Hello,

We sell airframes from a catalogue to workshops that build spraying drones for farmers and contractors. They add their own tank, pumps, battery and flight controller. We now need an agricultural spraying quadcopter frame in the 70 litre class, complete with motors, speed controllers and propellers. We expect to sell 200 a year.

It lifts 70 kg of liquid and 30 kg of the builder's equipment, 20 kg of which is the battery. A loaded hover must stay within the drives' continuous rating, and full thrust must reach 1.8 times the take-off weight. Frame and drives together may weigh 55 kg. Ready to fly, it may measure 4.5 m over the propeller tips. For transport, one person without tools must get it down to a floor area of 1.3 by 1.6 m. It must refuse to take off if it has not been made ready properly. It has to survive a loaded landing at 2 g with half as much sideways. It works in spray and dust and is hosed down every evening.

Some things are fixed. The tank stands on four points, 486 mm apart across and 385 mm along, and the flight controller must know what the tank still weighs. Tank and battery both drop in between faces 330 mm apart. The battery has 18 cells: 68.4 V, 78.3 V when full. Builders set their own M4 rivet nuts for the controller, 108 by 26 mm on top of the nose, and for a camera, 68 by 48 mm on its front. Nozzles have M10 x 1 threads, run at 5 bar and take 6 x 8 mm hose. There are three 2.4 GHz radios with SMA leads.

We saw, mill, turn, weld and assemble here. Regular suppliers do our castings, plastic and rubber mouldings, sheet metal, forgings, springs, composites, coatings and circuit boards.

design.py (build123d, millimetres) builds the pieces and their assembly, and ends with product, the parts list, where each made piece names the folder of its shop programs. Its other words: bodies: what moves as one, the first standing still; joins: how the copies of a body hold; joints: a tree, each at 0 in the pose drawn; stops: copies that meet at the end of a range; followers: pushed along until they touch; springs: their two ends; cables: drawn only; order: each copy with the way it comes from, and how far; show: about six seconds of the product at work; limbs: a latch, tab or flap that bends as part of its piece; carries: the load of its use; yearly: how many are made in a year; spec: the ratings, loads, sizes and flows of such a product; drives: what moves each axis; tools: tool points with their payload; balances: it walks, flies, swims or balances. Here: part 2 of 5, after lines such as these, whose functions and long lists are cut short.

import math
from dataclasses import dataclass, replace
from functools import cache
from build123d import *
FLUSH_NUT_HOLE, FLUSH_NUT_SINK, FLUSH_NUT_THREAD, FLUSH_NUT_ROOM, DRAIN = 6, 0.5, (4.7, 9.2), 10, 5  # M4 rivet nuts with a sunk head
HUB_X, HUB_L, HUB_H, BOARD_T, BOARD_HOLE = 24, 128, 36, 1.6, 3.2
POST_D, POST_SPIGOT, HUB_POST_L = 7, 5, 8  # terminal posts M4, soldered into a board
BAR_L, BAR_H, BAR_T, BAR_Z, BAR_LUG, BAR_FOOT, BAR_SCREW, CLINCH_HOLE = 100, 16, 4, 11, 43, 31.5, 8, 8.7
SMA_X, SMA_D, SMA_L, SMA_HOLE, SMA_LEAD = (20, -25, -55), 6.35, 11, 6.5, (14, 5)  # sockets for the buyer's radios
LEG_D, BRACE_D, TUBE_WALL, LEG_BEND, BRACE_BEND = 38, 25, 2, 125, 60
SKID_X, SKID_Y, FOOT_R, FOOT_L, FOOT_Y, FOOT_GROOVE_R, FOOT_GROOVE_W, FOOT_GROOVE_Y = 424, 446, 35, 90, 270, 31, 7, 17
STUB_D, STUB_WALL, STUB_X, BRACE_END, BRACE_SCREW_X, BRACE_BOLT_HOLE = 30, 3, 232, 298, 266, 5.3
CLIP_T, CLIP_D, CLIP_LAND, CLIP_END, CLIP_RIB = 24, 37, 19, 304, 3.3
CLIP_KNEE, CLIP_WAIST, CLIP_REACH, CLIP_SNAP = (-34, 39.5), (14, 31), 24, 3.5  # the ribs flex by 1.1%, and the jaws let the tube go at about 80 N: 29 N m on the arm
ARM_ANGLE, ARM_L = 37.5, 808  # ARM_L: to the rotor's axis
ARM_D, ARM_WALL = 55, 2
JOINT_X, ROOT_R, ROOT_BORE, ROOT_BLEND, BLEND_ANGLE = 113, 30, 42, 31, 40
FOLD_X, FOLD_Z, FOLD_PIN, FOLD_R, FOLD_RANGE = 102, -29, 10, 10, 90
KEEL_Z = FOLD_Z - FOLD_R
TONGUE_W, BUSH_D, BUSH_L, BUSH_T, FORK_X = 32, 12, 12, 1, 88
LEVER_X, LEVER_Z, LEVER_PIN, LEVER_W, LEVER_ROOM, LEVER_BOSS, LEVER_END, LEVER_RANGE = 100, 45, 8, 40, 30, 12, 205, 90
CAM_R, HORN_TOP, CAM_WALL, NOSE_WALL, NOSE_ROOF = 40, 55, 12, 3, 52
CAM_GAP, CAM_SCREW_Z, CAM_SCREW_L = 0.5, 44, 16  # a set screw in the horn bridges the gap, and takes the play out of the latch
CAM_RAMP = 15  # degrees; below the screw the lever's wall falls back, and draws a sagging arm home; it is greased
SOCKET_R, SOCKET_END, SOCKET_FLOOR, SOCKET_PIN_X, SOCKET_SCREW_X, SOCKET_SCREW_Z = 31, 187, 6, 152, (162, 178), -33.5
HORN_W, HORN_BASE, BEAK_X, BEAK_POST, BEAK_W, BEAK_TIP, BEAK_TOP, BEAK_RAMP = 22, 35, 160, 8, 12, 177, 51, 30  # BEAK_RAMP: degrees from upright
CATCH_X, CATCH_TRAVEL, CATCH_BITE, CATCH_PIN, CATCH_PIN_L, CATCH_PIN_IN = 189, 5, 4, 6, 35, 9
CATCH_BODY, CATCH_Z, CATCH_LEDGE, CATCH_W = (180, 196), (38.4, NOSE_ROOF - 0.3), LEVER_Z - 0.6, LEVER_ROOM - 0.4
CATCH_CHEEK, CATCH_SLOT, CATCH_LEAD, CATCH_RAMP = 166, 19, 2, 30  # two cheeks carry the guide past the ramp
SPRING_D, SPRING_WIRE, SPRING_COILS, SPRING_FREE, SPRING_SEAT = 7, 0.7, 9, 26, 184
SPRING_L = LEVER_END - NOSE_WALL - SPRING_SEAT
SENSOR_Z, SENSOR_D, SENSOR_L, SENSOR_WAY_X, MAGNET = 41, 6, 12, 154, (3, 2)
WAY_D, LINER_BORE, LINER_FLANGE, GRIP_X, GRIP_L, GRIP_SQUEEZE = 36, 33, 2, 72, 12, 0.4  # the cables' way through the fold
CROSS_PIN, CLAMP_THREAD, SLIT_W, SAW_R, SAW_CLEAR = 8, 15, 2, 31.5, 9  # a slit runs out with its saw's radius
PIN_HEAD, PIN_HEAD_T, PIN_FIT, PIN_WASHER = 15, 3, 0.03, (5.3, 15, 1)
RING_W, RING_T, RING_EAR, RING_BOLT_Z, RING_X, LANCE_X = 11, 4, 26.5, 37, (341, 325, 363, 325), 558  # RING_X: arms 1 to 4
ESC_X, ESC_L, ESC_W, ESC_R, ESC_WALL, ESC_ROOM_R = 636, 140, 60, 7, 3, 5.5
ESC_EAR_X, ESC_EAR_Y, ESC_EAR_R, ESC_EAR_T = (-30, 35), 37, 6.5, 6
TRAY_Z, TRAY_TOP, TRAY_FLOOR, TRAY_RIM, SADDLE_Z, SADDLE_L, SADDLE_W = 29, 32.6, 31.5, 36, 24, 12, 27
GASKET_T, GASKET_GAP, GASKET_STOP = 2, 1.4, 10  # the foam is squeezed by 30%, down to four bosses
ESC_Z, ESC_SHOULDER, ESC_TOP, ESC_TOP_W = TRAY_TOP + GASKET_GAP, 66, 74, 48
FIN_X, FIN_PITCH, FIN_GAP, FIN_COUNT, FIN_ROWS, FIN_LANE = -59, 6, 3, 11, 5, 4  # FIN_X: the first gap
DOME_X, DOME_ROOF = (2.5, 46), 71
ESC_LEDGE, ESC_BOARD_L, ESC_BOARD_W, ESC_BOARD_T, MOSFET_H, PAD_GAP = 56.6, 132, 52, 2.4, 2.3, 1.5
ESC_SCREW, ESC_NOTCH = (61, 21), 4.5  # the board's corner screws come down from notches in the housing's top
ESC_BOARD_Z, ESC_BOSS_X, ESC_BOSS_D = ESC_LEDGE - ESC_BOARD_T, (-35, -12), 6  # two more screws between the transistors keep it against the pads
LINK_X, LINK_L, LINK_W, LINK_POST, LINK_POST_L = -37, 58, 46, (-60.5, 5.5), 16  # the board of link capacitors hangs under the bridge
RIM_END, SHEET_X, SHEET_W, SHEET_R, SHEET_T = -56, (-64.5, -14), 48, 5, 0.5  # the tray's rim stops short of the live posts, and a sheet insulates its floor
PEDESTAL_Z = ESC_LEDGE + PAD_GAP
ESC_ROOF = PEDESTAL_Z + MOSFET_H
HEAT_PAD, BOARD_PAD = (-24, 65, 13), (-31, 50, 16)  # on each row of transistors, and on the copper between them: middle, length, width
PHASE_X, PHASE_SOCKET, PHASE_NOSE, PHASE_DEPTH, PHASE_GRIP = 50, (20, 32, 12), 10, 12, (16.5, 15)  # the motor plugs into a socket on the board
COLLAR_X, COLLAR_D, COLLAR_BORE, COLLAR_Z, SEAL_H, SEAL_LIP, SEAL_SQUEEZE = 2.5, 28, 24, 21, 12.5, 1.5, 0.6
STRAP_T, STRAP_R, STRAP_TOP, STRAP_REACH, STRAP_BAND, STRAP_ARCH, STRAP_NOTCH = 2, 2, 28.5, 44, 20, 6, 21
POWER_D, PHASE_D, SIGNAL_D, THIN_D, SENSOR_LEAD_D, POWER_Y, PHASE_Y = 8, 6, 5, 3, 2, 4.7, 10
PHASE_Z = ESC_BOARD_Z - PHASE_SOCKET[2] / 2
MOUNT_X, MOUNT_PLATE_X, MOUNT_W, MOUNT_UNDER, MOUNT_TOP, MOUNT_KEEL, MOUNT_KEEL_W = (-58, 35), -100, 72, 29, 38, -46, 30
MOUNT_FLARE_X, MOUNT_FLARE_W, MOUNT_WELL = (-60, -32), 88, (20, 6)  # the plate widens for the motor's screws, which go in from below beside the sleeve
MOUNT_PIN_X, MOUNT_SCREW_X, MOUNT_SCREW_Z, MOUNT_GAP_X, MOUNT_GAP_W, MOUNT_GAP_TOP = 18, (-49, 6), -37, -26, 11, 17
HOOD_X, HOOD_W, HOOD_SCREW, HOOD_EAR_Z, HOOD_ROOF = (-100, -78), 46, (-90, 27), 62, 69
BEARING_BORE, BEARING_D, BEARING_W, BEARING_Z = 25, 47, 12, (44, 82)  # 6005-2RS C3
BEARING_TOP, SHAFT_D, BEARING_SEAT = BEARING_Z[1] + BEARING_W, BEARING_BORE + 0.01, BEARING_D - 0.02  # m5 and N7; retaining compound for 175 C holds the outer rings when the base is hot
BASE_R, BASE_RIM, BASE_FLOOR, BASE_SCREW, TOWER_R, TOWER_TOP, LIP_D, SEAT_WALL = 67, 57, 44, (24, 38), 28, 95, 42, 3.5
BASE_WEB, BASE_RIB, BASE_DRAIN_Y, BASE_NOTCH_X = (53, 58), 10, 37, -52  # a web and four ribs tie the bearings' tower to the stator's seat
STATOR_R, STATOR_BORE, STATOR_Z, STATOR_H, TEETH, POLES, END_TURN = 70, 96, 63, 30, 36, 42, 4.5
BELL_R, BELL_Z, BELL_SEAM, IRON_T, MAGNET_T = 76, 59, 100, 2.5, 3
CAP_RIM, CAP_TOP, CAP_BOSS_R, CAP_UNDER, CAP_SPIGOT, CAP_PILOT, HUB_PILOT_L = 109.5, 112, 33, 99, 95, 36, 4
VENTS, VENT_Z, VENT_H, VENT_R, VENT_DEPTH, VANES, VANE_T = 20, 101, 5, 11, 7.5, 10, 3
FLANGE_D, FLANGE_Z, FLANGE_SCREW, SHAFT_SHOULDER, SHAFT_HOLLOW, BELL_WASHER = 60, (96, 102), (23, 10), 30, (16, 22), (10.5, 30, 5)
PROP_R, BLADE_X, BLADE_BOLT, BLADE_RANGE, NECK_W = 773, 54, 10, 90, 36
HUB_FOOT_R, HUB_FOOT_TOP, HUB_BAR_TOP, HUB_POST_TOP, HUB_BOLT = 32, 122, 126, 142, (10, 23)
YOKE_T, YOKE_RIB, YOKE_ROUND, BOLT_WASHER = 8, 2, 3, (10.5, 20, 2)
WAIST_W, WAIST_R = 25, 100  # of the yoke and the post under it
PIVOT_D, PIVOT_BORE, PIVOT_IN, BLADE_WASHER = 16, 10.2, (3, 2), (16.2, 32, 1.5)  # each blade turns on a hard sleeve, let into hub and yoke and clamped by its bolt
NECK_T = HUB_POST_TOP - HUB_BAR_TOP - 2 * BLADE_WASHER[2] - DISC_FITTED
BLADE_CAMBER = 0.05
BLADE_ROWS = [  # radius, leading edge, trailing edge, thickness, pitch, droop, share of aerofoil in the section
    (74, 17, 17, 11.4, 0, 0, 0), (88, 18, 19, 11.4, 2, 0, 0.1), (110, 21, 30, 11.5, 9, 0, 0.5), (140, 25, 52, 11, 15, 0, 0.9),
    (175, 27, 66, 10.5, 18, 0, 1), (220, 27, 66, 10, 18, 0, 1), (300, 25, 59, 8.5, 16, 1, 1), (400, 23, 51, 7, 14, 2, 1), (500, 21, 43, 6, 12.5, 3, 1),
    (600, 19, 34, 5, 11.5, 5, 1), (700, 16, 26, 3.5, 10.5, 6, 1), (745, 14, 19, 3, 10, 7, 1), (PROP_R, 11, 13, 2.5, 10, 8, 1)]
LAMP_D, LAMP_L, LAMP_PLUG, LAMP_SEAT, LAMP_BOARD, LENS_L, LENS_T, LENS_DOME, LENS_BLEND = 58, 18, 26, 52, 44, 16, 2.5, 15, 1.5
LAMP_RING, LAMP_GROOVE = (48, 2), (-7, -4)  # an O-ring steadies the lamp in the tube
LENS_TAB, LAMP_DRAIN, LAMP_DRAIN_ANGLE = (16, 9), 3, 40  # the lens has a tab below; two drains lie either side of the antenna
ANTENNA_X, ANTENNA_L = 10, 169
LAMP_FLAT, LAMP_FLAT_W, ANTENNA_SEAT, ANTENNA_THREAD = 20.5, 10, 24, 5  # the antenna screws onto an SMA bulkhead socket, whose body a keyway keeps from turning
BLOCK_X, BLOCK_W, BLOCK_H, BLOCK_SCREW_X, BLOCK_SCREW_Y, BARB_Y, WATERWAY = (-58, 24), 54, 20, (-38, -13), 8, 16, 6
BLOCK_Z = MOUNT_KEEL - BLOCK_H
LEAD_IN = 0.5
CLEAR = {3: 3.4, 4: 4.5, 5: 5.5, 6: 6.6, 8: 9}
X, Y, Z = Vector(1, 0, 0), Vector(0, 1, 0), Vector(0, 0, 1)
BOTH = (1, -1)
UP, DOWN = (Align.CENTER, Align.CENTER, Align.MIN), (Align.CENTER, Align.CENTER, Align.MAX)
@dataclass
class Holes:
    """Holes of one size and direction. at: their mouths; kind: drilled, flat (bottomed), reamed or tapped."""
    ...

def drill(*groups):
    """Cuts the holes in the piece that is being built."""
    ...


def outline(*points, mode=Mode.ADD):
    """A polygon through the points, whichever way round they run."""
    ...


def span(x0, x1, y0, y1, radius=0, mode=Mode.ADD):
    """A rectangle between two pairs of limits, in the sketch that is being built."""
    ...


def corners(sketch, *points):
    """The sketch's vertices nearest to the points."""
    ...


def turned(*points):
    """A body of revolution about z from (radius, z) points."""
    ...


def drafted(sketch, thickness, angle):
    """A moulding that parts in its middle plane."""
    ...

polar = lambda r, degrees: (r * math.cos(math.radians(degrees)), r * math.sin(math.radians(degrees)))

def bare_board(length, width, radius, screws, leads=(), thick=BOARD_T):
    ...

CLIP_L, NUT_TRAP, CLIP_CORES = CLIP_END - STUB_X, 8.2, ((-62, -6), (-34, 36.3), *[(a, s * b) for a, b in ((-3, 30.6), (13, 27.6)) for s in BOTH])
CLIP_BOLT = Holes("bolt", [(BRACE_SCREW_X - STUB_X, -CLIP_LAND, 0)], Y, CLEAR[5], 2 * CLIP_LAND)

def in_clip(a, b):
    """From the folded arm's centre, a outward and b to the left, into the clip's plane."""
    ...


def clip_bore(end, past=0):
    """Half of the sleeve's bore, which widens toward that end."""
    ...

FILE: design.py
@cache
def clip_moulding():
    r, rib = ARM_D / 2, CLIP_RIB
    jaw, knees, node, seat_of_tube = r - CLIP_SNAP, [in_clip(CLIP_KNEE[0], s * CLIP_KNEE[1]) for s in BOTH], in_clip(-64, -8), in_clip(1.5 - r, 0)
    flank = lambda s: [in_clip(a, s * b) for a, b in (CLIP_KNEE, CLIP_WAIST, (CLIP_REACH, r + 1.5 + rib))]
    rim = (1, 0), (CLIP_L - 1, 0), (CLIP_L - 1, 22), *flank(-1), *flank(1)[::-1], (1, 36)
    ribs = ((CLIP_L - 14, 10), in_clip(-95, 26)), (in_clip(-64, -40), in_clip(-64, 40)), (node, knees[0]), (node, seat_of_tube), (seat_of_tube, knees[0]), (seat_of_tube, knees[1])
    with BuildPart() as clip:
        with BuildSketch(mode=Mode.PRIVATE) as windows:
            outline(*rim)
            offset(amount=-rib, kind=Kind.INTERSECTION)
            span(0, CLIP_L, 0, 12, mode=Mode.SUBTRACT)
            outline(in_clip(0, -ARM_D), in_clip(ARM_D, -ARM_D), in_clip(ARM_D, ARM_D), in_clip(0, ARM_D), mode=Mode.SUBTRACT)
            with Locations(in_clip(0, 0)):
                Circle(r + rib, mode=Mode.SUBTRACT)
            for a, b in ribs:
                SlotCenterPoint((Vector(a) + Vector(b)) / 2, b, rib, mode=Mode.SUBTRACT)
            offset(amount=-1)  # rounds the windows' corners
            offset(amount=1)
        with BuildSketch(mode=Mode.PRIVATE) as plan:
            outline(*rim)
            with Locations(in_clip(0, 0)):
                Circle(r, mode=Mode.SUBTRACT)
            mouth = [(4, jaw), (CLIP_WAIST[0], jaw), (CLIP_REACH, r + 1.5), (ARM_D, r + 1.5)]
            outline(*[in_clip(a, b) for a, b in mouth], *[in_clip(a, -b) for a, b in mouth[::-1]], mode=Mode.SUBTRACT)
            add(windows.sketch, mode=Mode.SUBTRACT)
            with Locations(*[in_clip(*at) for at in CLIP_CORES]):  # cored where ribs meet
                Circle(1.2, mode=Mode.SUBTRACT)
        add(drafted(plan.sketch, CLIP_T, 0.7))
        with BuildSketch(mode=Mode.PRIVATE) as lands:  # for the bolt's head and its nut, which two cheeks keep from turning
            span(2, CLIP_L - 2, -CLIP_LAND, CLIP_LAND)
            with Locations(*[(BRACE_SCREW_X - STUB_X + s * (NUT_TRAP + rib) / 2, CLIP_LAND) for s in BOTH]):
                Rectangle(rib, 9)
        add(drafted(lands.sketch, CLIP_T / 2, 0.7))
        with BuildSketch(Plane.YZ):
            Circle(CLIP_D / 2)
        extrude(amount=CLIP_L)
        add([clip_bore(s) for s in BOTH], mode=Mode.SUBTRACT)
    return clip.part


def make_arm_clip():
    with BuildPart() as clip:
        add(clip_moulding())
        drill(CLIP_BOLT)
    return clip.part


def make_foot_half():
    half, a, b = FOOT_L / 2, FOOT_GROOVE_Y - FOOT_GROOVE_W / 2, FOOT_GROOVE_Y + FOOT_GROOVE_W / 2
    side = [(a, FOOT_R), (a + 0.3, FOOT_GROOVE_R), (b - 0.3, FOOT_GROOVE_R), (b, FOOT_R), (half - 1, FOOT_R), (half, LEG_D / 2)]
    with BuildPart() as foot:
        with BuildSketch() as section:
            outline(*[(-x, r) for x, r in side], *side[::-1])
            fillet([v for v in section.vertices() if v.Y > FOOT_R - 0.1], 3)
        revolve(axis=Axis.X, revolution_arc=180)
    return foot.part


# ---------------------------------------------------------------- fold joint

def tapped_pin(d, length, head):
    """A pin from z = 0 down, with a head above or a thread at both ends."""
    r = (d - PIN_FIT) / 2
    with BuildPart() as pin:
        top = [(0, PIN_HEAD_T), (PIN_HEAD / 2 - 1, PIN_HEAD_T), (PIN_HEAD / 2, PIN_HEAD_T - 1), (PIN_HEAD / 2, 0), (r, 0)] if head else [(0, 0), (r - LEAD_IN, 0), (r, -LEAD_IN)]
        add(turned(*top, (r, LEAD_IN - length), (r - LEAD_IN, -length), (0, -length)))
        drill(pin_thread(-length, Z), *([] if head else [pin_thread(0, -Z)]))
    return pin.part


pin_thread = lambda z, along: Holes("end screw", [(0, 0, z)], along, 5, 12, "tapped", blind=True)
FOLD_PIN_L, LEVER_PIN_L, CROSS_PIN_L = 2 * ROOT_R - 0.6, LEVER_W + 0.4, 2 * SOCKET_R - 0.4  # the end screws clamp the fold and cross pins, and leave the lever free


def make_fold_pin():
    return tapped_pin(FOLD_PIN, FOLD_PIN_L, True)


def make_lever_pin():
    return tapped_pin(LEVER_PIN, LEVER_PIN_L, True)


def make_cross_pin():  # keeps a tube from turning or pulling out of its clamp
    return tapped_pin(CROSS_PIN, CROSS_PIN_L, False)


def clamp_holes(xs, z, m, head_d, head_y):
    """Screws across a slit from +y: room for the head and a clear hole; in the far half, room for the tip and the thread."""
    at = lambda y: [(x, y, z) for x in xs]
    return [Holes("screw heads", at(SOCKET_R), -Y, head_d, SOCKET_R - head_y, "flat"), Holes("clamp screws", at(head_y), -Y, CLEAR[m], head_y - SLIT_W / 2),
            Holes("screw tips", at(-SOCKET_R), Y, m + 2, SOCKET_R - CLAMP_THREAD, "flat"), Holes("clamp threads", at(-CLAMP_THREAD), Y, m, CLAMP_THREAD - SLIT_W / 2, "tapped")]


def cross_hole(x):
    return Holes("cross pin", [(x, SOCKET_R, 0)], -Y, CROSS_PIN, 2 * SOCKET_R, "reamed")


def tube_seat(x, depth):
    return Holes("arm tube 55 H8", [(x, 0, 0)], -X, ARM_D + 0.04, depth, "flat", lead=2 * LEAD_IN)


SOCKET_CLAMP = clamp_holes(SOCKET_SCREW_X, SOCKET_SCREW_Z, 4, 8, 9)
SOCKET_BORE = tube_seat(SOCKET_END, SOCKET_END - JOINT_X - SOCKET_FLOOR)
SOCKET_WAY = Holes("cable way", [(JOINT_X + SOCKET_FLOOR, 0, 0)], -X, WAY_D, SOCKET_FLOOR, "flat")
SOCKET_BUSHES = Holes("bushes", [(FOLD_X, TONGUE_W / 2, FOLD_Z)], -Y, BUSH_D, TONGUE_W, "reamed")
SOCKET_SWITCH = Holes("lock switch", [(SOCKET_END, 0, SENSOR_Z)], -X, SENSOR_D + 0.1, SOCKET_END - BEAK_X)
SWITCH_WAY = Holes("switch lead", [(SENSOR_WAY_X, 0, HORN_BASE)], -Z, SENSOR_LEAD_D + 1, HORN_BASE - ARM_D / 2 + 0.5)  # the switch's glue fills it, and holds the lead off its edges
CAM_SCREW_X = LEVER_X + CAM_R - 0.05 - CAM_SCREW_L  # its socket, which looks up when the arm is folded
CAM_HOLES = [Holes("room for the key", [(JOINT_X, 0, CAM_SCREW_Z)], X, CLEAR[8], 10, "flat"), Holes("cam screw", [(JOINT_X + 10, 0, CAM_SCREW_Z)], X, 8, LEVER_X + CAM_R - JOINT_X - 10, "tapped")]
SOCKET_SAW = (SOCKET_SCREW_X[0], KEEL_Z - SAW_CLEAR)  # where the slit's saw stops


def make_arm_socket():
    r, cam_x = SOCKET_R, lambda z: LEVER_X + math.sqrt((CAM_R - CAM_GAP) ** 2 - (z - LEVER_Z) ** 2)
    post, lip = BEAK_X + BEAK_POST, LEVER_Z + 0.5
    with BuildPart() as socket:
        with BuildSketch(Plane.YZ.offset(JOINT_X)) as section:
            Circle(r)
            outline((r, 0), (-r, 0), (-r, -14), (-TONGUE_W / 2, KEEL_Z), (TONGUE_W / 2, KEEL_Z), (r, -14))
            span(-HORN_W / 2, HORN_W / 2, 0, HORN_BASE)
            fillet(corners(section, (r, -14), (-r, -14)), 25)
            fillet(corners(section, *[(s * HORN_W / 2, r - 2) for s in BOTH]), 8.5)
        extrude(amount=SOCKET_END - JOINT_X)
        with BuildSketch(Plane.XZ) as top:
            with BuildLine():  # the horn: its cam is an arc about the lever's pin, with a lead-in above
                Polyline((cam_x(50), 50), (cam_x(50) - 2.5, HORN_TOP), (JOINT_X + 8, HORN_TOP), (JOINT_X, HORN_BASE), (JOINT_X, r), (SOCKET_END, r), (SOCKET_END, HORN_BASE), (post, HORN_BASE),
                         (post, LEVER_Z), (BEAK_TIP, LEVER_Z), (BEAK_TIP, lip), (BEAK_TIP - (BEAK_TOP - lip) * math.tan(math.radians(BEAK_RAMP)), BEAK_TOP), (BEAK_X, BEAK_TOP), (BEAK_X, HORN_BASE), (cam_x(HORN_BASE), HORN_BASE))
                ThreePointArc((cam_x(HORN_BASE), HORN_BASE), (cam_x(LEVER_Z), LEVER_Z), (cam_x(50), 50))
            make_face()
            fillet(corners(top, (cam_x(HORN_BASE), HORN_BASE), (BEAK_X, HORN_BASE), (post, HORN_BASE), (post, LEVER_Z)), 3.2)
        extrude(amount=HORN_W / 2, both=True)
        with BuildSketch(Plane.XY.offset(HORN_BASE)):  # the beak is narrower, and passes between the catch's cheeks
            for s in BOTH:
                span(SENSOR_WAY_X, SOCKET_END, s * BEAK_W / 2, s * HORN_W)
        extrude(amount=BEAK_TOP, mode=Mode.SUBTRACT)
        with BuildSketch(Plane.XZ):  # tongue
            with Locations((FOLD_X, FOLD_Z)):
                Circle(FOLD_R)
            span(FOLD_X, JOINT_X, KEEL_Z, FOLD_Z + FOLD_R)
        extrude(amount=TONGUE_W / 2, both=True)
        with BuildSketch(Plane.XZ):
            SlotCenterPoint((SOCKET_END, SOCKET_SAW[1]), SOCKET_SAW, 2 * SAW_R)
        extrude(amount=SLIT_W / 2, both=True, mode=Mode.SUBTRACT)
        drill(SOCKET_BORE, SOCKET_WAY, SOCKET_BUSHES, SOCKET_SWITCH, SWITCH_WAY, cross_hole(SOCKET_PIN_X), *SOCKET_CLAMP, *CAM_HOLES)
    return socket.part


LINER_OUTLINE = [(LINER_BORE / 2 + 1, -SOCKET_FLOOR), (WAY_D / 2 - 0.1, -SOCKET_FLOOR), (WAY_D / 2 - 0.1, 0), (ARM_D / 2 - 0.5, 0), (ARM_D / 2 - 0.5, LINER_FLANGE),
                 (LINER_BORE / 2 + 1, LINER_FLANGE), (LINER_BORE / 2, LINER_FLANGE - 2), (LINER_BORE / 2, 2 - SOCKET_FLOOR)]


def make_cable_bush():  # the cables slide in it as the arm folds; the tube's end holds its flange
    return turned(*LINER_OUTLINE)


FOLD_LANES = {"plus": (POWER_Y, -BAR_Z), "minus": (-POWER_Y, -BAR_Z), "signal": (-11.5, -7), "coax": (11, -7)}
LEAD_D = {"plus": POWER_D, "minus": POWER_D, "signal": SIGNAL_D, "coax": THIN_D, "cell": THIN_D, "lamp": THIN_D, "switch": SENSOR_LEAD_D}


def make_cable_grip():  # holds the cables in the arm's root, so that the fold does not pull at the hub
    r = ROOT_BORE / 2 + GRIP_SQUEEZE
    with BuildPart() as grip:
        add(turned((0, 0), (r - 1, 0), (r, 2), (r, GRIP_L), (0, GRIP_L)))
        drill(*[Holes("lead", [(*at, 0)], Z, LEAD_D[lane], GRIP_L) for lane, at in FOLD_LANES.items()])
    return grip.part


LEVER_CROWN = (LEVER_X - LEVER_BOSS, 57.5), (135, 61), (LEVER_END, 55)
LEVER_ROUND = 4
LEVER_HOLE = Holes("lever pin", [(LEVER_X, LEVER_W / 2, LEVER_Z)], -Y, LEVER_PIN, LEVER_W, "reamed")


def lever_body():
    back, low, half = LEVER_X - LEVER_BOSS, HORN_BASE + 1, LEVER_ROOM / 2
    boss = Vector(LEVER_X, LEVER_Z) + Vector(polar(LEVER_BOSS, -50))
    with BuildPart() as lever:
        with BuildSketch(Plane.XZ) as side:
            with BuildLine():
                ThreePointArc(*LEVER_CROWN)
                Polyline(LEVER_CROWN[2], (LEVER_END, low), (CATCH_BODY[0], low))
                ThreePointArc((CATCH_BODY[0], low), (144, low + 2.5), boss)
                RadiusArc(boss, (back, LEVER_Z), LEVER_BOSS)
                Line((back, LEVER_Z), LEVER_CROWN[0])
            make_face()
            fillet(corners(side, (LEVER_END, low)), 4)
            fillet(corners(side, tuple(boss)[:2]), 6.5)
        extrude(amount=LEVER_W / 2, both=True)
        fillet([e for e in lever.edges().filter_by(GeomType.CIRCLE) if e.center().Z > HORN_TOP], LEVER_ROUND)
        for x0, x1, roof in ((back - 5, LEVER_X + CAM_R, HORN_TOP), (LEVER_X + CAM_R + CAM_WALL, LEVER_END - NOSE_WALL, NOSE_ROOF)):
            with BuildSketch(Plane.XY.offset(roof)):
                span(x0, x1, -half, half, 3.2)
            extrude(amount=-30, mode=Mode.SUBTRACT)
        with BuildSketch(Plane.XZ):
            with Locations((CATCH_X + CATCH_TRAVEL / 2, LEVER_Z)):
                SlotOverall(CATCH_TRAVEL + CATCH_PIN, CATCH_PIN + 0.2)
        extrude(amount=LEVER_W / 2, both=True, mode=Mode.SUBTRACT)
        drill(LEVER_HOLE)
    return lever.part


RAMP_KNEE = Pos(LEVER_X + CAM_R, 0, CAM_SCREW_Z) * Rot(0, -CAM_RAMP, 0)


def make_latch_lever():
    with BuildPart() as lever:
        add(lever_body())
        with BuildSketch(Plane(RAMP_KNEE)):
            span(-CAM_WALL, 0, 1 - LEVER_ROOM / 2, LEVER_ROOM / 2 - 1, 3.2)
        extrude(amount=-CAM_WALL, mode=Mode.SUBTRACT)
    return lever.part


CATCH_TIP = BEAK_TIP - CATCH_BITE
CATCH_PINS = Holes("finger pins", [(CATCH_X, CATCH_W / 2, LEVER_Z)], -Y, CATCH_PIN - 0.1, CATCH_W)
CATCH_POCKET = Holes("spring", [(CATCH_BODY[1], 0, LEVER_Z)], -X, SPRING_D + 0.6, CATCH_BODY[1] - SPRING_SEAT, "flat")
CATCH_MAGNET = Holes("magnet", [(CATCH_TIP, 0, SENSOR_Z)], X, MAGNET[0] - 0.1, MAGNET[1] + 1.5, "flat")


def make_catch():
    (front, back), (low, high) = CATCH_BODY, CATCH_Z
    slot = lambda end, more=0: span(CATCH_CHEEK - 10, end + more, -CATCH_SLOT / 2 - more, CATCH_SLOT / 2 + more, 3.2 + more)
    with BuildPart() as catch:
        with BuildSketch(Plane.XY.offset(low)) as plan:
            span(CATCH_CHEEK, back, -CATCH_W / 2, CATCH_W / 2)
            fillet(plan.vertices().group_by(Axis.X)[-1], 3)
        extrude(amount=high - low)
        for level, end in ((low, CATCH_TIP), (CATCH_LEDGE, front)):  # between the cheeks; the ledge goes under the beak
            with BuildSketch(Plane.XY.offset(level)):
                slot(end)
            extrude(amount=high, mode=Mode.SUBTRACT)
        with BuildSketch(Plane.XY.offset(low)):  # ramp
            slot(CATCH_TIP, CATCH_LEAD)
        extrude(amount=CATCH_LEAD / math.tan(math.radians(CATCH_RAMP)), taper=CATCH_RAMP, mode=Mode.SUBTRACT)
        drill(CATCH_PINS, CATCH_POCKET, CATCH_MAGNET)
    return catch.part


def make_catch_spring():
    return turned((SPRING_D / 2 - SPRING_WIRE, 0), (SPRING_D / 2, 0), (SPRING_D / 2, SPRING_L), (SPRING_D / 2 - SPRING_WIRE, SPRING_L))


# ---------------------------------------------------------------- on the arm tube

RING_BOLT = Holes("bolt", [(RING_EAR + 1, RING_BOLT_Z, 0)], -X, CLEAR[4], 2 * RING_EAR + 2)


def ring_outline():
    """An open ring with two ears, in x and y; the tube runs along z."""
    r = ARM_D / 2
    with BuildSketch() as ring:
        Circle(r + RING_T)
        span(-RING_EAR, RING_EAR, 0, RING_BOLT_Z + 6)
        span(RING_T - RING_EAR, RING_EAR - RING_T, 0, RING_BOLT_Z + 7, mode=Mode.SUBTRACT)
        Circle(r, mode=Mode.SUBTRACT)
    return ring.sketch


def make_hose_ring():
    with BuildPart() as ring:
        with BuildSketch(mode=Mode.PRIVATE) as side:
            add(ring_outline())
            with Locations((0, -ARM_D / 2 - RING_T - 5)):  # eye for the 8 mm spray hose
                Circle(8.5)
                Circle(4.5, mode=Mode.SUBTRACT)
        add(drafted(side.sketch, RING_W, 0.6))
        drill(RING_BOLT)
    return ring.part


LANCE_KNEE, LANCE_LEAN = 33, 0.14  # below the tube the prongs lean toward the motor


def make_lance_clip():
    inner = [(24, -18), (24, -48), (21, -80), (17, -98), (24, -115)]
    with BuildPart() as clip:
        with BuildSketch(mode=Mode.PRIVATE) as side:
            add(ring_outline())
            for s in BOTH:  # the prongs take a spray lance when it is stowed
                outline(*[(s * x, y) for x, y in inner], *[(s * (x + RING_T), y) for x, y in inner[:0:-1]], (s * (inner[0][0] + RING_T), -12))
            span(-inner[1][0] - 1, inner[1][0] + 1, -56, -56 - RING_T)
        ring, prongs = drafted(side.sketch, RING_W, 0.6).solid().split(Plane.XZ.offset(LANCE_KNEE), Keep.BOTH)[::-1]
        add([ring, prongs.transform_geometry(Matrix([[1, 0, 0, 0], [0, 1, 0, 0], [0, -LANCE_LEAN, 1, -LANCE_LEAN * LANCE_KNEE]]))])
        drill(RING_BOLT)
    return clip.part


ESC_EARS = [(x, s * ESC_EAR_Y) for x in ESC_EAR_X for s in BOTH]
ESC_SCREWS = [(a * ESC_SCREW[0], b * ESC_SCREW[1]) for a in BOTH for b in BOTH]
ear_holes = lambda z, depth: Holes("clamp screws", [(x, y, z) for x, y in ESC_EARS], -Z, CLEAR[4], depth)
BOARD_SCREWS = Holes("board screws", [(x, y, ESC_SHOULDER) for x, y in ESC_SCREWS], -Z, CLEAR[3], ESC_SHOULDER - ESC_LEDGE)
BOSS_THREADS = Holes("middle screws", [(x, 0, ESC_LEDGE) for x in ESC_BOSS_X], Z, 3, 6.5, "tapped", blind=True)
PHASE_SLOT = PHASE_NOSE + 4  # its width
FIN_GAPS = [*[FIN_X + k * FIN_PITCH for k in range(FIN_COUNT)], DOME_X[1] + FIN_GAP / 2]
FIN_LANES = [(k - (FIN_ROWS - 2) / 2) * (ESC_TOP_W + FIN_LANE) / FIN_ROWS for k in range(FIN_ROWS - 1)]


def esc_room(inset=0):
    with BuildSketch() as room:
        RectangleRounded(ESC_L - 2 * (ESC_WALL + inset), ESC_W - 2 * (ESC_WALL + inset), ESC_ROOM_R - inset / 4)
    return room.sketch


@cache
def esc_outline():
    with BuildSketch() as plan:
        RectangleRounded(ESC_L, ESC_W, ESC_R)
        with Locations(*[(x, 0) for x in ESC_EAR_X]):
            SlotCenterToCenter(2 * ESC_EAR_Y, 2 * ESC_EAR_R, rotation=90)
        fillet(corners(plan, *[(x + a * ESC_EAR_R, b * ESC_W / 2) for x in ESC_EAR_X for a in BOTH for b in BOTH]), 6.5)
    return plan.sketch


def make_controller_housing():
    with BuildPart() as housing:
        with BuildSketch(Plane.XY.offset(ESC_Z)):
            RectangleRounded(ESC_L, ESC_W, ESC_R)
        extrude(amount=ESC_SHOULDER - ESC_Z)
        chamfer(housing.faces().sort_by(Axis.Z)[-1].edges(), 2)
        extrude(Plane.XY.offset(ESC_Z) * esc_outline(), amount=ESC_EAR_T)
        with BuildSketch(Plane.XY.offset(ESC_SHOULDER)):  # pin fins over the transistors, a dome over the capacitors
            RectangleRounded(ESC_L - 8, ESC_TOP_W, 2)
            with Locations(*[(x, 0) for x in FIN_GAPS]):
                Rectangle(FIN_GAP, ESC_W, mode=Mode.SUBTRACT)
            for y in FIN_LANES:
                span(FIN_GAPS[0], FIN_GAPS[-2], y - FIN_LANE / 2, y + FIN_LANE / 2, mode=Mode.SUBTRACT)
            for x, y in ESC_SCREWS:
                span(x - math.copysign(ESC_NOTCH - 1, x), 2 * x, y - math.copysign(ESC_NOTCH, y), 2 * y, 2.2, mode=Mode.SUBTRACT)
        extrude(amount=ESC_TOP - ESC_SHOULDER)
        extrude(Plane.XY.offset(ESC_Z) * esc_room(), amount=ESC_LEDGE - ESC_Z, mode=Mode.SUBTRACT)
        with BuildSketch(Plane.XY.offset(ESC_BOARD_Z)) as upper:  # four ledges carry the board
            add(esc_room())
            for x, y in ESC_SCREWS:
                span(x - math.copysign(3.5, x), 2 * x, y - math.copysign(3.5, y), 2 * y, 3.5, mode=Mode.SUBTRACT)
            fillet([v for v in upper.vertices() if abs(v.X) > ESC_L / 2 - ESC_WALL - 0.1 or abs(v.Y) > ESC_W / 2 - ESC_WALL - 0.1], 5.2)
        extrude(amount=ESC_ROOF - ESC_BOARD_Z, mode=Mode.SUBTRACT)
        with BuildSketch(Plane.XY.offset(ESC_BOARD_Z)):
            span(HEAT_PAD[0] + HEAT_PAD[1] / 2 + 0.5, DOME_X[1] - 2.5, 2.5 - ESC_TOP_W / 2, ESC_TOP_W / 2 - 2.5, 5.5)
        extrude(amount=DOME_ROOF - ESC_BOARD_Z, mode=Mode.SUBTRACT)
        with BuildSketch(Plane.XY.offset(PEDESTAL_Z)):  # takes the heat of the board's copper
            with Locations((BOARD_PAD[0], 0)):
                RectangleRounded(*BOARD_PAD[1:], 3)
        extrude(amount=ESC_ROOF - PEDESTAL_Z)
        with Locations(*BOSS_THREADS.at):
            Cylinder(ESC_BOSS_D / 2, PAD_GAP, align=UP)
        with BuildSketch(Plane.YZ.offset(ESC_L / 2)):  # for the seal of the motor's plug
            with Locations((0, PHASE_Z)):
                SlotCenterToCenter(2 * PHASE_Y, PHASE_SLOT)
        extrude(amount=-ESC_WALL, mode=Mode.SUBTRACT)
        drill(ear_holes(ESC_Z + ESC_EAR_T, ESC_EAR_T), BOARD_SCREWS, BOSS_THREADS)
    return housing.part


TRAY_WAY = Holes("cable seal", [(COLLAR_X, 0, TRAY_FLOOR)], -Z, COLLAR_BORE, TRAY_FLOOR - COLLAR_Z, "flat", lead=LEAD_IN)


def make_controller_tray():
    with BuildPart() as tray:
        extrude(Plane.XY.offset(TRAY_Z) * esc_outline(), amount=TRAY_TOP - TRAY_Z)
        with BuildSketch(Plane.XY.offset(TRAY_TOP)):  # locates the housing
            add(esc_room(0.15))
            span(-ESC_L, RIM_END, -ESC_W, ESC_W, mode=Mode.SUBTRACT)
        extrude(amount=TRAY_RIM - TRAY_TOP)
        extrude(Plane.XY.offset(TRAY_FLOOR) * esc_room(1.8), amount=TRAY_RIM, mode=Mode.SUBTRACT)
        with Locations(*[(x, y, TRAY_TOP) for x, y in ESC_EARS]):
            Cylinder(GASKET_STOP / 2, GASKET_GAP, align=UP)
        with BuildSketch(Plane.XY.offset(SADDLE_Z)):  # two saddles on the tube
            with Locations(*[(x, 0) for x in ESC_EAR_X]):
                Rectangle(SADDLE_L, SADDLE_W)
        extrude(amount=TRAY_Z - SADDLE_Z)
        with BuildSketch(Plane.YZ):
            Circle(ARM_D / 2)
        extrude(amount=ESC_L / 2, both=True, mode=Mode.SUBTRACT)
        with Locations((COLLAR_X, 0, COLLAR_Z)):  # enters the tube, and keeps the controller from turning
            Cylinder(COLLAR_D / 2, TRAY_Z - COLLAR_Z, align=UP)
        chamfer(tray.edges().group_by(Axis.Z)[0], LEAD_IN)
        drill(ear_holes(ESC_Z, ESC_Z - TRAY_Z), TRAY_WAY)
    return tray.part


def make_tray_liner():
    with BuildPart() as liner:
        with BuildSketch():
            span(*SHEET_X, -SHEET_W / 2, SHEET_W / 2, SHEET_R)
        extrude(amount=SHEET_T)
    return liner.part


def make_controller_gasket():
    with BuildPart() as gasket:
        with BuildSketch():
            RectangleRounded(ESC_L, ESC_W, ESC_R)
            add(esc_room(), mode=Mode.SUBTRACT)
        extrude(amount=GASKET_T)
    return gasket.part


SEAL_WAYS = {"plus": ((0, POWER_Y), POWER_D), "minus": ((0, -POWER_Y), POWER_D), "signal": ((-7.5, 0), SIGNAL_D), "lamp": ((7.5, 4), THIN_D), "switch": ((7.5, -4), SENSOR_LEAD_D)}


def make_cable_seal():
    r = COLLAR_BORE / 2 + SEAL_SQUEEZE
    with BuildPart() as seal:
        add(turned((0, 0), (r + 2, 0), (r + 2, -SEAL_LIP), (r, -SEAL_LIP), (r, 1 - SEAL_H), (r - 1, -SEAL_H), (0, -SEAL_H)))
        drill(*[Holes("lead", [(*at, 0)], -Z, d, SEAL_H) for at, d in SEAL_WAYS.values()])
    return seal.part


def make_phase_seal():
    with BuildPart() as seal:
        for width, length in ((PHASE_SLOT + SEAL_SQUEEZE, -ESC_WALL), (PHASE_SLOT + 3, SEAL_LIP)):
            with BuildSketch():
                SlotCenterToCenter(2 * PHASE_Y, width)
            extrude(amount=length)
        chamfer(seal.edges().group_by(Axis.Z)[0], LEAD_IN)
        with BuildSketch():
            SlotCenterToCenter(2 * PHASE_Y, PHASE_NOSE - SEAL_SQUEEZE)
        extrude(amount=ESC_WALL, both=True, mode=Mode.SUBTRACT)
    return seal.part


POWER_PADS = Holes("power leads", [(COLLAR_X, s * POWER_Y, 0) for s in BOTH], Z, 5.6, ESC_BOARD_T)
PHASE_PADS = Holes("pins of the motor's socket", [(PHASE_X, k * PHASE_Y, 0) for k in (-1, 0, 1)], Z, 5.6, ESC_BOARD_T)
LINK_POSTS = Holes("posts", [(LINK_POST[0], s * LINK_POST[1], 0) for s in BOTH], Z, POST_SPIGOT + 0.1, ESC_BOARD_T)  # plus, minus
LINK_SCREWS = Holes("posts", [(x - LINK_X, y, 0) for x, y, _ in LINK_POSTS.at], Z, CLEAR[4], BOARD_T)


def make_controller_board():
    return bare_board(ESC_BOARD_L, ESC_BOARD_W, 5, [*ESC_SCREWS, *[(x, 0) for x in ESC_BOSS_X]], (POWER_PADS, PHASE_PADS, LINK_POSTS), ESC_BOARD_T)


def make_link_board():
    return bare_board(LINK_L, LINK_W, 3, [(ESC_BOSS_X[1] - LINK_X, 0)], [LINK_SCREWS])


STRAP_X = ESC_EAR_X[0] - STRAP_BAND / 2, ESC_EAR_X[1] + STRAP_BAND / 2


def make_controller_strap():
    r, t, under = ARM_D / 2, STRAP_T, STRAP_TOP - STRAP_T
    with BuildPart() as strap:
        with BuildSketch(Plane.YZ.offset(STRAP_X[0])) as section:
            Circle(r + t)
            span(-r - t, r + t, 0, r + t)
            span(-STRAP_REACH, STRAP_REACH, under, STRAP_TOP)
            Circle(r, mode=Mode.SUBTRACT)
            span(-r, r, 0, STRAP_TOP, mode=Mode.SUBTRACT)
            span(-STRAP_REACH, STRAP_REACH, STRAP_TOP, ARM_D, mode=Mode.SUBTRACT)
            fillet(corners(section, *[(s * (r + t), under) for s in BOTH]), STRAP_R)
            fillet(corners(section, *[(s * r, STRAP_TOP) for s in BOTH]), STRAP_R + t)
        extrude(amount=STRAP_X[1] - STRAP_X[0])
        with BuildSketch(Plane.XZ):
            span(STRAP_X[0] + STRAP_BAND, STRAP_X[1] - STRAP_BAND, -ARM_D, STRAP_ARCH, STRAP_ARCH)
            span(STRAP_X[0] + STRAP_BAND, STRAP_X[1] - STRAP_BAND, STRAP_NOTCH, ARM_D, 2)
        extrude(amount=STRAP_REACH, both=True, mode=Mode.SUBTRACT)
        drill(ear_holes(STRAP_TOP, t))
    return strap.part


# ---------------------------------------------------------------- motor

HOOD_SCREWS = Holes("lead hood", [(HOOD_SCREW[0], s * HOOD_SCREW[1], MOUNT_TOP) for s in BOTH], -Z, 4, MOUNT_TOP - MOUNT_UNDER, "tapped")
BASE_SCREWS = Holes("motor", [(a * BASE_SCREW[0], b * BASE_SCREW[1], MOUNT_UNDER) for a in BOTH for b in BOTH], Z, CLEAR[5], MOUNT_TOP - MOUNT_UNDER)
MOUNT_DRAINS = replace(BASE_SCREWS, name="drains", at=[(0, s * BASE_DRAIN_Y, MOUNT_UNDER) for s in BOTH])
SCREW_WELL = Holes("room for the bell screw", [(0, 0, MOUNT_TOP)], -Z, *MOUNT_WELL, "flat")

BLOCK_SCREWS = Holes("nozzle block", [(x, s * BLOCK_SCREW_Y, MOUNT_KEEL) for x in BLOCK_SCREW_X for s in BOTH], Z, 3, 9, "tapped", blind=True)
MOUNT_CLAMP = clamp_holes(MOUNT_SCREW_X, MOUNT_SCREW_Z, 5, 9.5, 11)
MOUNT_BORE = tube_seat(MOUNT_X[1], MOUNT_X[1] - MOUNT_X[0])
MOUNT_SIGHT = [Holes("sight hole", [(-8, s * SOCKET_R, 0)], -Y * s, 4, 5) for s in BOTH]
PILOT_D, PILOT_TOP = BEARING_SEAT - 0.08, BEARING_Z[0] - 0.2


def make_motor_mount():
    r = SOCKET_R
    with BuildPart() as mount:
        with BuildSketch(Plane.YZ.offset(MOUNT_X[0])) as section:
            outline((r, MOUNT_UNDER), (-r, MOUNT_UNDER), (-r, -13), (-MOUNT_KEEL_W / 2, MOUNT_KEEL), (MOUNT_KEEL_W / 2, MOUNT_KEEL), (r, -13))
            fillet(corners(section, (r, -13), (-r, -13)), 30)
        extrude(amount=MOUNT_X[1] - MOUNT_X[0])
        with BuildSketch(Plane.XY.offset(MOUNT_UNDER)) as plate:
            side = (MOUNT_PLATE_X, MOUNT_W / 2), (MOUNT_FLARE_X[0], MOUNT_W / 2), (MOUNT_FLARE_X[1], MOUNT_FLARE_W / 2), (MOUNT_X[1], MOUNT_FLARE_W / 2)
            outline(*side, *[(x, -y) for x, y in side[::-1]])
            fillet(plate.vertices().filter_by(lambda v: v.X in MOUNT_FLARE_X), 30)
            fillet(corners(plate, *[(x, s * y) for x, y in side[::3] for s in BOTH]), 4)
        extrude(amount=MOUNT_TOP - MOUNT_UNDER)
        # centres the motor
        add(turned((LIP_D / 2, MOUNT_TOP), (PILOT_D / 2, MOUNT_TOP), (PILOT_D / 2, PILOT_TOP - LEAD_IN), (PILOT_D / 2 - LEAD_IN, PILOT_TOP), (LIP_D / 2, PILOT_TOP)))
        with BuildSketch(Plane.XZ):  # parts the sleeve into two bands
            span(MOUNT_GAP_X - MOUNT_GAP_W / 2, MOUNT_GAP_X + MOUNT_GAP_W / 2, 2 * MOUNT_KEEL, MOUNT_GAP_TOP, 5.2)
        extrude(amount=r, both=True, mode=Mode.SUBTRACT)
        with BuildSketch(Plane.XZ):
            span(*MOUNT_X, MOUNT_KEEL, 0)
        extrude(amount=SLIT_W / 2, both=True, mode=Mode.SUBTRACT)
        drill(MOUNT_BORE, cross_hole(MOUNT_PIN_X), *MOUNT_SIGHT, *MOUNT_CLAMP, HOOD_SCREWS, BASE_SCREWS, MOUNT_DRAINS, SCREW_WELL, BLOCK_SCREWS)
    return mount.part


HOOD_HOLES = Holes("screws", [(x, y, HOOD_EAR_Z) for x, y, _ in HOOD_SCREWS.at], -Z, CLEAR[4], HOOD_EAR_Z - MOUNT_TOP)
HOOD_TUNNEL = 2 * PHASE_Y + PHASE_GRIP[1] + 5
PLUG_BACK = ESC_X + ESC_L / 2 + SEAL_LIP + PHASE_GRIP[0] - ARM_L  # of the motor's plug
HOOD_LIP = PHASE_Z + PHASE_D / 2 + 0.8  # the hood's end wall comes down behind the plug, and keeps it in


def make_lead_hood():
    with BuildPart() as hood:
        with BuildSketch(Plane.XY.offset(MOUNT_TOP)):
            span(*HOOD_X, -HOOD_SCREW[1] - 5, HOOD_SCREW[1] + 5, 5)
        extrude(amount=HOOD_EAR_Z - MOUNT_TOP)
        with BuildSketch(Plane.XY.offset(HOOD_EAR_Z)):
            span(*HOOD_X, -HOOD_W / 2, HOOD_W / 2)
        extrude(amount=ESC_TOP - HOOD_EAR_Z)
        with BuildSketch(Plane.XY.offset(MOUNT_TOP)):
            span(HOOD_X[0] - 1, HOOD_X[1] + 1, -HOOD_TUNNEL / 2, HOOD_TUNNEL / 2)
        extrude(amount=HOOD_LIP - MOUNT_TOP, mode=Mode.SUBTRACT)
        with BuildSketch(Plane.XY.offset(HOOD_LIP)):
            span(HOOD_X[0] - 10, PLUG_BACK + 0.5, -HOOD_TUNNEL / 2, HOOD_TUNNEL / 2, 5.2)
        extrude(amount=HOOD_ROOF - HOOD_LIP, mode=Mode.SUBTRACT)
        drill(HOOD_HOLES)
    return hood.part


SEAT_R, STATOR_TOP = STATOR_BORE / 2 - 0.02, STATOR_Z + STATOR_H
BASE_BLANK = [(BEARING_SEAT / 2 + LEAD_IN, MOUNT_TOP), (BASE_R - 1, MOUNT_TOP), (BASE_R, MOUNT_TOP + 1), (BASE_R, BASE_RIM), (SEAT_R + 2, BASE_RIM), (SEAT_R + 2, STATOR_Z), (SEAT_R, STATOR_Z),
              (SEAT_R, STATOR_TOP - LEAD_IN), (SEAT_R - LEAD_IN, STATOR_TOP), (TOWER_R, STATOR_TOP), (TOWER_R, TOWER_TOP),
              (BEARING_SEAT / 2 + LEAD_IN, TOWER_TOP), (BEARING_SEAT / 2, TOWER_TOP - LEAD_IN), (BEARING_SEAT / 2, BEARING_Z[1]), (LIP_D / 2, BEARING_Z[1]),  # a seat from each end, and a shoulder between
              (LIP_D / 2, BEARING_Z[0] + BEARING_W), (BEARING_SEAT / 2, BEARING_Z[0] + BEARING_W), (BEARING_SEAT / 2, MOUNT_TOP + LEAD_IN)]
BASE_THREADS = Holes("mount's screws", [(x, y, MOUNT_TOP) for x, y, _ in BASE_SCREWS.at], Z, 5, 13, "tapped", blind=True)
BASE_HOLES = [Holes("air inlets", [(*polar(57, 15 + 30 * k), MOUNT_TOP) for k in range(-5, 5)], Z, 12, BASE_FLOOR - MOUNT_TOP),
              Holes("drains", [(0, s * BASE_DRAIN_Y, BASE_WEB[0]) for s in BOTH], Z, DRAIN, BASE_WEB[1] - BASE_WEB[0])]


def make_motor_base():
    with BuildPart() as base:
        add(turned(*BASE_BLANK))
        with BuildSketch(Plane.XY.offset(BASE_FLOOR)):
            Circle(BASE_R - 3)
            span(-BASE_R - 1, -SEAT_R, -HOOD_TUNNEL / 2, HOOD_TUNNEL / 2)
            Circle(SEAT_R + 2, mode=Mode.SUBTRACT)
        extrude(amount=STATOR_TOP - BASE_FLOOR, mode=Mode.SUBTRACT)
        with BuildSketch(Plane.XY.offset(BASE_WEB[1])):
            Circle(SEAT_R - SEAT_WALL)
            Circle(TOWER_R, mode=Mode.SUBTRACT)
        extrude(amount=STATOR_TOP - BASE_WEB[1], mode=Mode.SUBTRACT)
        with BuildSketch(Plane.XY.offset(MOUNT_TOP)) as pockets:
            Circle(SEAT_R - SEAT_WALL)
            Circle(TOWER_R, mode=Mode.SUBTRACT)
            for x, y, _ in BASE_THREADS.at:
                SlotCenterPoint((x / 2, y / 2), (x, y), BASE_RIB, mode=Mode.SUBTRACT)
            offset(amount=-6.2)  # rounds their corners
            offset(amount=6.2)
            span(-2 * BASE_R, BASE_NOTCH_X, -HOOD_TUNNEL / 2, HOOD_TUNNEL / 2, 6.2)  # the motor's plug draws back into this notch
        extrude(amount=BASE_WEB[0] - MOUNT_TOP, mode=Mode.SUBTRACT)
        drill(BASE_THREADS, *BASE_HOLES)
    return base.part


SHAFT_END = BEARING_Z[0] + 0.5  # short of the washer, which clamps the inner rings
SHAFT_OUTLINE = [(0, SHAFT_END), (SHAFT_D / 2 - LEAD_IN, SHAFT_END), (SHAFT_D / 2, SHAFT_END + LEAD_IN), (SHAFT_D / 2, BEARING_TOP), (SHAFT_SHOULDER / 2, BEARING_TOP), (SHAFT_SHOULDER / 2, FLANGE_Z[0]),
                 (FLANGE_D / 2, FLANGE_Z[0]), (FLANGE_D / 2, FLANGE_Z[1] - LEAD_IN), (FLANGE_D / 2 - LEAD_IN, FLANGE_Z[1]), (0, FLANGE_Z[1])]
SHAFT_THREAD = Holes("bell screw", [(0, 0, SHAFT_END)], Z, 10, 23, "tapped", blind=True)
SHAFT_BORE = Holes("hollow", [(0, 0, FLANGE_Z[1])], -Z, *SHAFT_HOLLOW, blind=True)
FLANGE_THREADS = Holes("cap and hub", [(a * x, b * y, FLANGE_Z[1]) for x, y in (FLANGE_SCREW, HUB_BOLT) for a in BOTH for b in BOTH], -Z, 5, FLANGE_Z[1] - FLANGE_Z[0], "tapped")


def make_motor_shaft():  # it is through the upper bearing before the magnets reach the stator
    with BuildPart() as shaft:
        add(turned(*SHAFT_OUTLINE))
        drill(SHAFT_THREAD, SHAFT_BORE, FLANGE_THREADS)
    return shaft.part


SPACER_L = BEARING_Z[1] - BEARING_Z[0] - BEARING_W - 0.04  # shorter than the base's shoulder, so that the bell screw takes up the bearings' end play
INNER_SPACER = BEARING_BORE + 0.1, SHAFT_SHOULDER


def sleeve(bore, d, length):
    return turned((bore / 2, 0), (d / 2, 0), (d / 2, length), (bore / 2, length))


def make_inner_spacer():
    return sleeve(*INNER_SPACER, SPACER_L)


def make_bell_washer():  # takes the thrust into the lower bearing
    return sleeve(*BELL_WASHER)


CAP_SPIGOT_R, CAP_INNER_R, CAP_SEAT_R = BELL_R - IRON_T - 0.02, BELL_R - IRON_T - MAGNET_T, FLANGE_D / 2 + 0.02
CAP_BLANK = [(CAP_INNER_R, CAP_SPIGOT), (CAP_SPIGOT_R - LEAD_IN, CAP_SPIGOT), (CAP_SPIGOT_R, CAP_SPIGOT + LEAD_IN), (CAP_SPIGOT_R, BELL_SEAM), (BELL_R, BELL_SEAM), (BELL_R, CAP_RIM - 1.5),
             (BELL_R - 1.5, CAP_RIM), (CAP_BOSS_R, CAP_TOP), (CAP_PILOT / 2 + LEAD_IN, CAP_TOP), (CAP_PILOT / 2, CAP_TOP - LEAD_IN),  # a seat for the hub's pilot above, and one for the flange below
             (CAP_PILOT / 2, FLANGE_Z[1]), (CAP_SEAT_R, FLANGE_Z[1]), (CAP_SEAT_R, CAP_UNDER + LEAD_IN), (CAP_SEAT_R + LEAD_IN, CAP_UNDER), (CAP_INNER_R, CAP_UNDER)]
CAP_HOLES = Holes("screws", [(x, y, CAP_TOP) for x, y, _ in FLANGE_THREADS.at], -Z, CLEAR[5], CAP_TOP - FLANGE_Z[1])
CAP_HEADS = replace(CAP_HOLES, name="screw heads", at=CAP_HOLES.at[:4], d=9, depth=5.5, kind="flat")  # under the hub
VENT_AT = BELL_R + VENT_R - VENT_DEPTH


@cache
def fan_pocket():
    """The room between two vanes of the cap's fan, about +x."""
    with BuildSketch() as pocket:
        Circle(CAP_INNER_R)
        Circle(CAP_BOSS_R, mode=Mode.SUBTRACT)
        apex = VANE_T / 2 / math.sin(math.pi / VANES)
        outline((apex, 0), *[Vector(apex, 0) + Vector(polar(2 * BELL_R, s * 180 / VANES)) for s in BOTH], mode=Mode.INTERSECT)
        fillet(pocket.vertices().filter_by(lambda v: abs(v.Y) > 1), 5.5)
    return pocket.sketch


def make_bell_cap():
    with BuildPart() as cap:
        add(turned(*CAP_BLANK))
        with Locations((0, 0, VENT_Z)), PolarLocations(VENT_AT, VENTS, start_angle=180 / VENTS):
            Cylinder(VENT_R, VENT_H, align=UP, mode=Mode.SUBTRACT)
        with BuildSketch(Plane.XY.offset(CAP_UNDER)):
            with PolarLocations(0, VANES):
                add(fan_pocket())
        extrude(amount=VENT_Z + VENT_H - CAP_UNDER, mode=Mode.SUBTRACT)
        drill(CAP_HOLES, CAP_HEADS)
    return cap.part


# ---------------------------------------------------------------- propeller

POST_X = BLADE_X - NECK_W / 2
PIVOT_Z = HUB_BAR_TOP - PIVOT_IN[0], HUB_POST_TOP + PIVOT_IN[1]
HUB_SEATS = Holes("sleeves", [(s * BLADE_X, 0, HUB_BAR_TOP) for s in BOTH], -Z, PIVOT_D + 0.02, PIVOT_IN[0], "flat")
BLADE_BOLTS = Holes("blade bolts", [(s * BLADE_X, 0, PIVOT_Z[0]) for s in BOTH], -Z, BLADE_BOLT, PIVOT_Z[0] - CAP_TOP, "tapped")
HUB_HOLES = Holes("cap screws", [(x, y, HUB_FOOT_TOP) for x, y, _ in CAP_HOLES.at[4:]], -Z, CLEAR[5], HUB_FOOT_TOP - CAP_TOP)
HUB_RECESS = Holes("lightening", [(0, 0, CAP_TOP - HUB_PILOT_L)], Z, 31, 13, "flat")


def waist():
    """Takes both flanks out of the sketch that is being built."""
    with GridLocations(0, WAIST_W + 2 * WAIST_R, 1, 2):
        Circle(WAIST_R, mode=Mode.SUBTRACT)


def make_propeller_hub():
    with BuildPart() as hub:
        with BuildSketch(Plane.XY.offset(CAP_TOP)) as foot:
            SlotCenterToCenter(2 * BLADE_X, NECK_W)
            Circle(HUB_FOOT_R)
            fillet([v for v in foot.vertices() if abs(abs(v.Y) - NECK_W / 2) < 0.1 and abs(v.X) < HUB_FOOT_R], 8.5)
        extrude(amount=HUB_FOOT_TOP - CAP_TOP)
        with BuildSketch(Plane.XY.offset(HUB_FOOT_TOP)):
            SlotCenterToCenter(2 * BLADE_X, NECK_W)
        extrude(amount=HUB_BAR_TOP - HUB_FOOT_TOP)
        with BuildSketch(Plane.XY.offset(HUB_BAR_TOP)):  # the post carries the yoke and stops the blades
            RectangleRounded(2 * POST_X, NECK_W, 2)
            waist()
            SlotOverall(2 * POST_X - 10, WAIST_W - 8, mode=Mode.SUBTRACT)
        extrude(amount=HUB_POST_TOP - HUB_BAR_TOP)
        with Locations((0, 0, CAP_TOP)):  # pilot
            Cylinder(CAP_PILOT / 2 - 0.02, HUB_PILOT_L, align=DOWN)
        chamfer(hub.edges().group_by(Axis.Z)[0], LEAD_IN)
        drill(HUB_RECESS, HUB_SEATS, BLADE_BOLTS, HUB_HOLES)
    return hub.part


YOKE_TOP = HUB_POST_TOP + YOKE_T
YOKE_BOLTS = Holes("blade bolts", [(s * BLADE_X, 0, YOKE_TOP) for s in BOTH], -Z, BOLT_WASHER[0], YOKE_T)
YOKE_SEATS = replace(HUB_SEATS, at=[(s * BLADE_X, 0, HUB_POST_TOP) for s in BOTH], along=Z, depth=PIVOT_IN[1])


def make_propeller_yoke():
    with BuildPart() as yoke:
        with BuildSketch(Plane.XY.offset(HUB_POST_TOP)) as plan:
            SlotCenterToCenter(2 * BLADE_X, NECK_W)
            waist()
            fillet(plan.vertices().filter_by(lambda v: 1 < abs(v.X) < POST_X), 40)
        extrude(amount=YOKE_T)
        fillet(yoke.faces().sort_by(Axis.Z)[-1].edges(), YOKE_ROUND)
        with BuildSketch(Plane.XY.offset(YOKE_TOP)):
            SlotOverall(2 * POST_X + 8, 14)
        extrude(amount=YOKE_RIB)
        drill(YOKE_BOLTS, YOKE_SEATS)
    return yoke.part


PIVOT = PIVOT_BORE, PIVOT_D - PIN_FIT, PIVOT_Z[1] - PIVOT_Z[0]


def make_blade_sleeve():
    return sleeve(*PIVOT)


def blade_section(radius, lead, trail, thick, pitch, droop, foil):
    """One section, from a full oval at the neck to a cambered aerofoil; the leading edge lies toward -y."""
    chord, points = (lead + trail) / math.cos(math.radians(pitch)), []
    for k in range(24):
        s, side = (1 - math.cos(k * math.pi / 12)) / 2, 1 if k < 12 else -1
        oval = (1 - abs(2 * s - 1) ** 3) ** (1 / 2.4) / 2
        aerofoil = 5 * (0.2969 * s ** 0.5 - 0.126 * s - 0.3516 * s ** 2 + 0.2843 * s ** 3 - 0.1036 * s ** 4) + 0.1 * s * oval
        p = Vector(0, (s - lead / (lead + trail)) * chord, side * thick * (foil * aerofoil + (1 - foil) * oval) + foil * 4 * BLADE_CAMBER * chord * s * (1 - s))
        points.append(p.rotate(Axis.X, -pitch) + Vector(radius - BLADE_X, 0, -droop))
    return Face(Wire([Edge.make_spline(points, periodic=True, parameters=list(range(25)))]))


@cache
def make_blade_cw():  # at rest; under thrust it bends up
    with BuildPart() as blade:
        with BuildSketch() as neck:
            with BuildLine():
                Polyline((0, NECK_W / 2 - 0.5), (10, NECK_W / 2), (24, NECK_W / 2), (24, -NECK_W / 2), (10, -NECK_W / 2), (0, 0.5 - NECK_W / 2))
                ThreePointArc((0, 0.5 - NECK_W / 2), (0.5 - NECK_W / 2, 0), (0, NECK_W / 2 - 0.5))
            make_face()
            Circle(PIVOT_D / 2 + 0.03, mode=Mode.SUBTRACT)
        extrude(amount=NECK_T / 2, both=True)
        loft([blade_section(*row) for row in BLADE_ROWS])
    return blade.part


def make_blade_ccw():
    return mirror(make_blade_cw(), Plane.XZ)


# ---------------------------------------------------------------- lamp and nozzle block; the lamp's z runs outward from the tube's end

LAMP_PLUG_R, LAMP_PLUG_BORE, LAMP_BORE = ARM_D / 2 - ARM_WALL - 0.15, 43, 36
LAMP_OUTLINE = [(LAMP_PLUG_BORE / 2, -LAMP_PLUG), (LAMP_PLUG_R - LEAD_IN, -LAMP_PLUG), (LAMP_PLUG_R, LEAD_IN - LAMP_PLUG), (LAMP_PLUG_R, 0), (LAMP_D / 2, 0), (LAMP_D / 2, LAMP_L), (LAMP_SEAT / 2, LAMP_L),
                (LAMP_SEAT / 2, LAMP_L + 3 - LEAD_IN), (LAMP_SEAT / 2 - LEAD_IN, LAMP_L + 3), (LAMP_BOARD / 2 + 0.5, LAMP_L + 3), (LAMP_BOARD / 2 + 0.5, LAMP_L), (LAMP_BORE / 2, LAMP_L),
                (LAMP_BORE / 2, 0), (LAMP_PLUG_BORE / 2, 0)]
LAMP_HOLES = [Holes("antenna seat", [(0, -LAMP_D / 2, ANTENNA_X)], Y, 14.5, LAMP_D / 2 - ANTENNA_SEAT, "flat"),
              Holes("SMA socket", [(0, -ANTENNA_SEAT, ANTENNA_X)], Y, SMA_HOLE, ANTENNA_SEAT - LAMP_BORE / 2 + 1)]
LAMP_PIN = Holes("the mount's cross pin", [(LAMP_PLUG_R, 0, MOUNT_PIN_X - MOUNT_X[1])], -X, CROSS_PIN + 0.3, 2 * LAMP_PLUG_R)
LAMP_DRAINS = [Holes("drain", [(*polar(LAMP_D / 2, angle), LAMP_L - LAMP_DRAIN / 2 - 0.5)], Vector(polar(-1, angle)), LAMP_DRAIN, (LAMP_D - LAMP_BORE) / 2 + 0.5)
               for angle in (-90 - LAMP_DRAIN_ANGLE, LAMP_DRAIN_ANGLE - 90)]  # just behind the board, which is the lowest place when the arm is folded


def make_lamp_housing():
    with BuildPart() as housing:
        add(turned(*LAMP_OUTLINE))
        with Locations((0, 0, LAMP_GROOVE[0])):
            add(sleeve(LAMP_RING[0], ARM_D, LAMP_GROOVE[1] - LAMP_GROOVE[0]), mode=Mode.SUBTRACT)
        with BuildSketch():
            span(-LAMP_FLAT_W / 2, LAMP_FLAT_W / 2, 0, -LAMP_FLAT)
        extrude(amount=LAMP_L, mode=Mode.SUBTRACT)
        drill(*LAMP_HOLES, LAMP_PIN, *LAMP_DRAINS)
    return housing.part


def make_lamp_board():
    return turned((0, 0), (LAMP_BOARD / 2, 0), (LAMP_BOARD / 2, BOARD_T), (0, BOARD_T))


def lens_body(r, top, dome, blend):
    with BuildPart() as body:
        with BuildSketch(Plane.XZ) as section:
            with BuildLine():
                Polyline((0, top + dome / 2), (0, 0), (r, 0), (r - 0.02 * top, top), (dome, top))
                RadiusArc((dome, top), (0, top + dome / 2), -1.25 * dome)
            make_face()
            fillet(corners(section, (r, top)), r - LAMP_SEAT / 2 + LENS_BLEND)
            fillet(corners(section, (dome, top)), blend)
        revolve(axis=Axis.Z)
    return body.part


lens_room = lambda: lens_body(LAMP_SEAT / 2 + 0.1, LENS_L - LENS_T, LENS_DOME - 1, LENS_BLEND + LENS_T)


def make_lamp_lens():
    with BuildPart() as lens:
        add(lens_body(LAMP_D / 2, LENS_L, LENS_DOME, LENS_BLEND))
        with BuildSketch():
            span(-LENS_TAB[0] / 2, LENS_TAB[0] / 2, 0, -LAMP_D / 2 - LENS_TAB[1], 4)
        extrude(amount=LENS_T, taper=1)
        add(lens_room(), mode=Mode.SUBTRACT)
    return lens.part


WATER_Z = BLOCK_Z + BLOCK_H / 2
BARB_PORTS = Holes("hose barbs M10 x 1", [(BLOCK_X[0], s * BARB_Y, WATER_Z) for s in BOTH], X, 10, 9.5, "tapped", blind=True, fine=1)
NOZZLE_PORT = Holes("nozzle M10 x 1", [(0, 0, BLOCK_Z)], Z, 10, 8, "tapped", blind=True, fine=1)
BLOCK_PLUG = Holes("plug", [(0, BLOCK_W / 2, WATER_Z)], -Y, 6, 7.6, "tapped", blind=True)
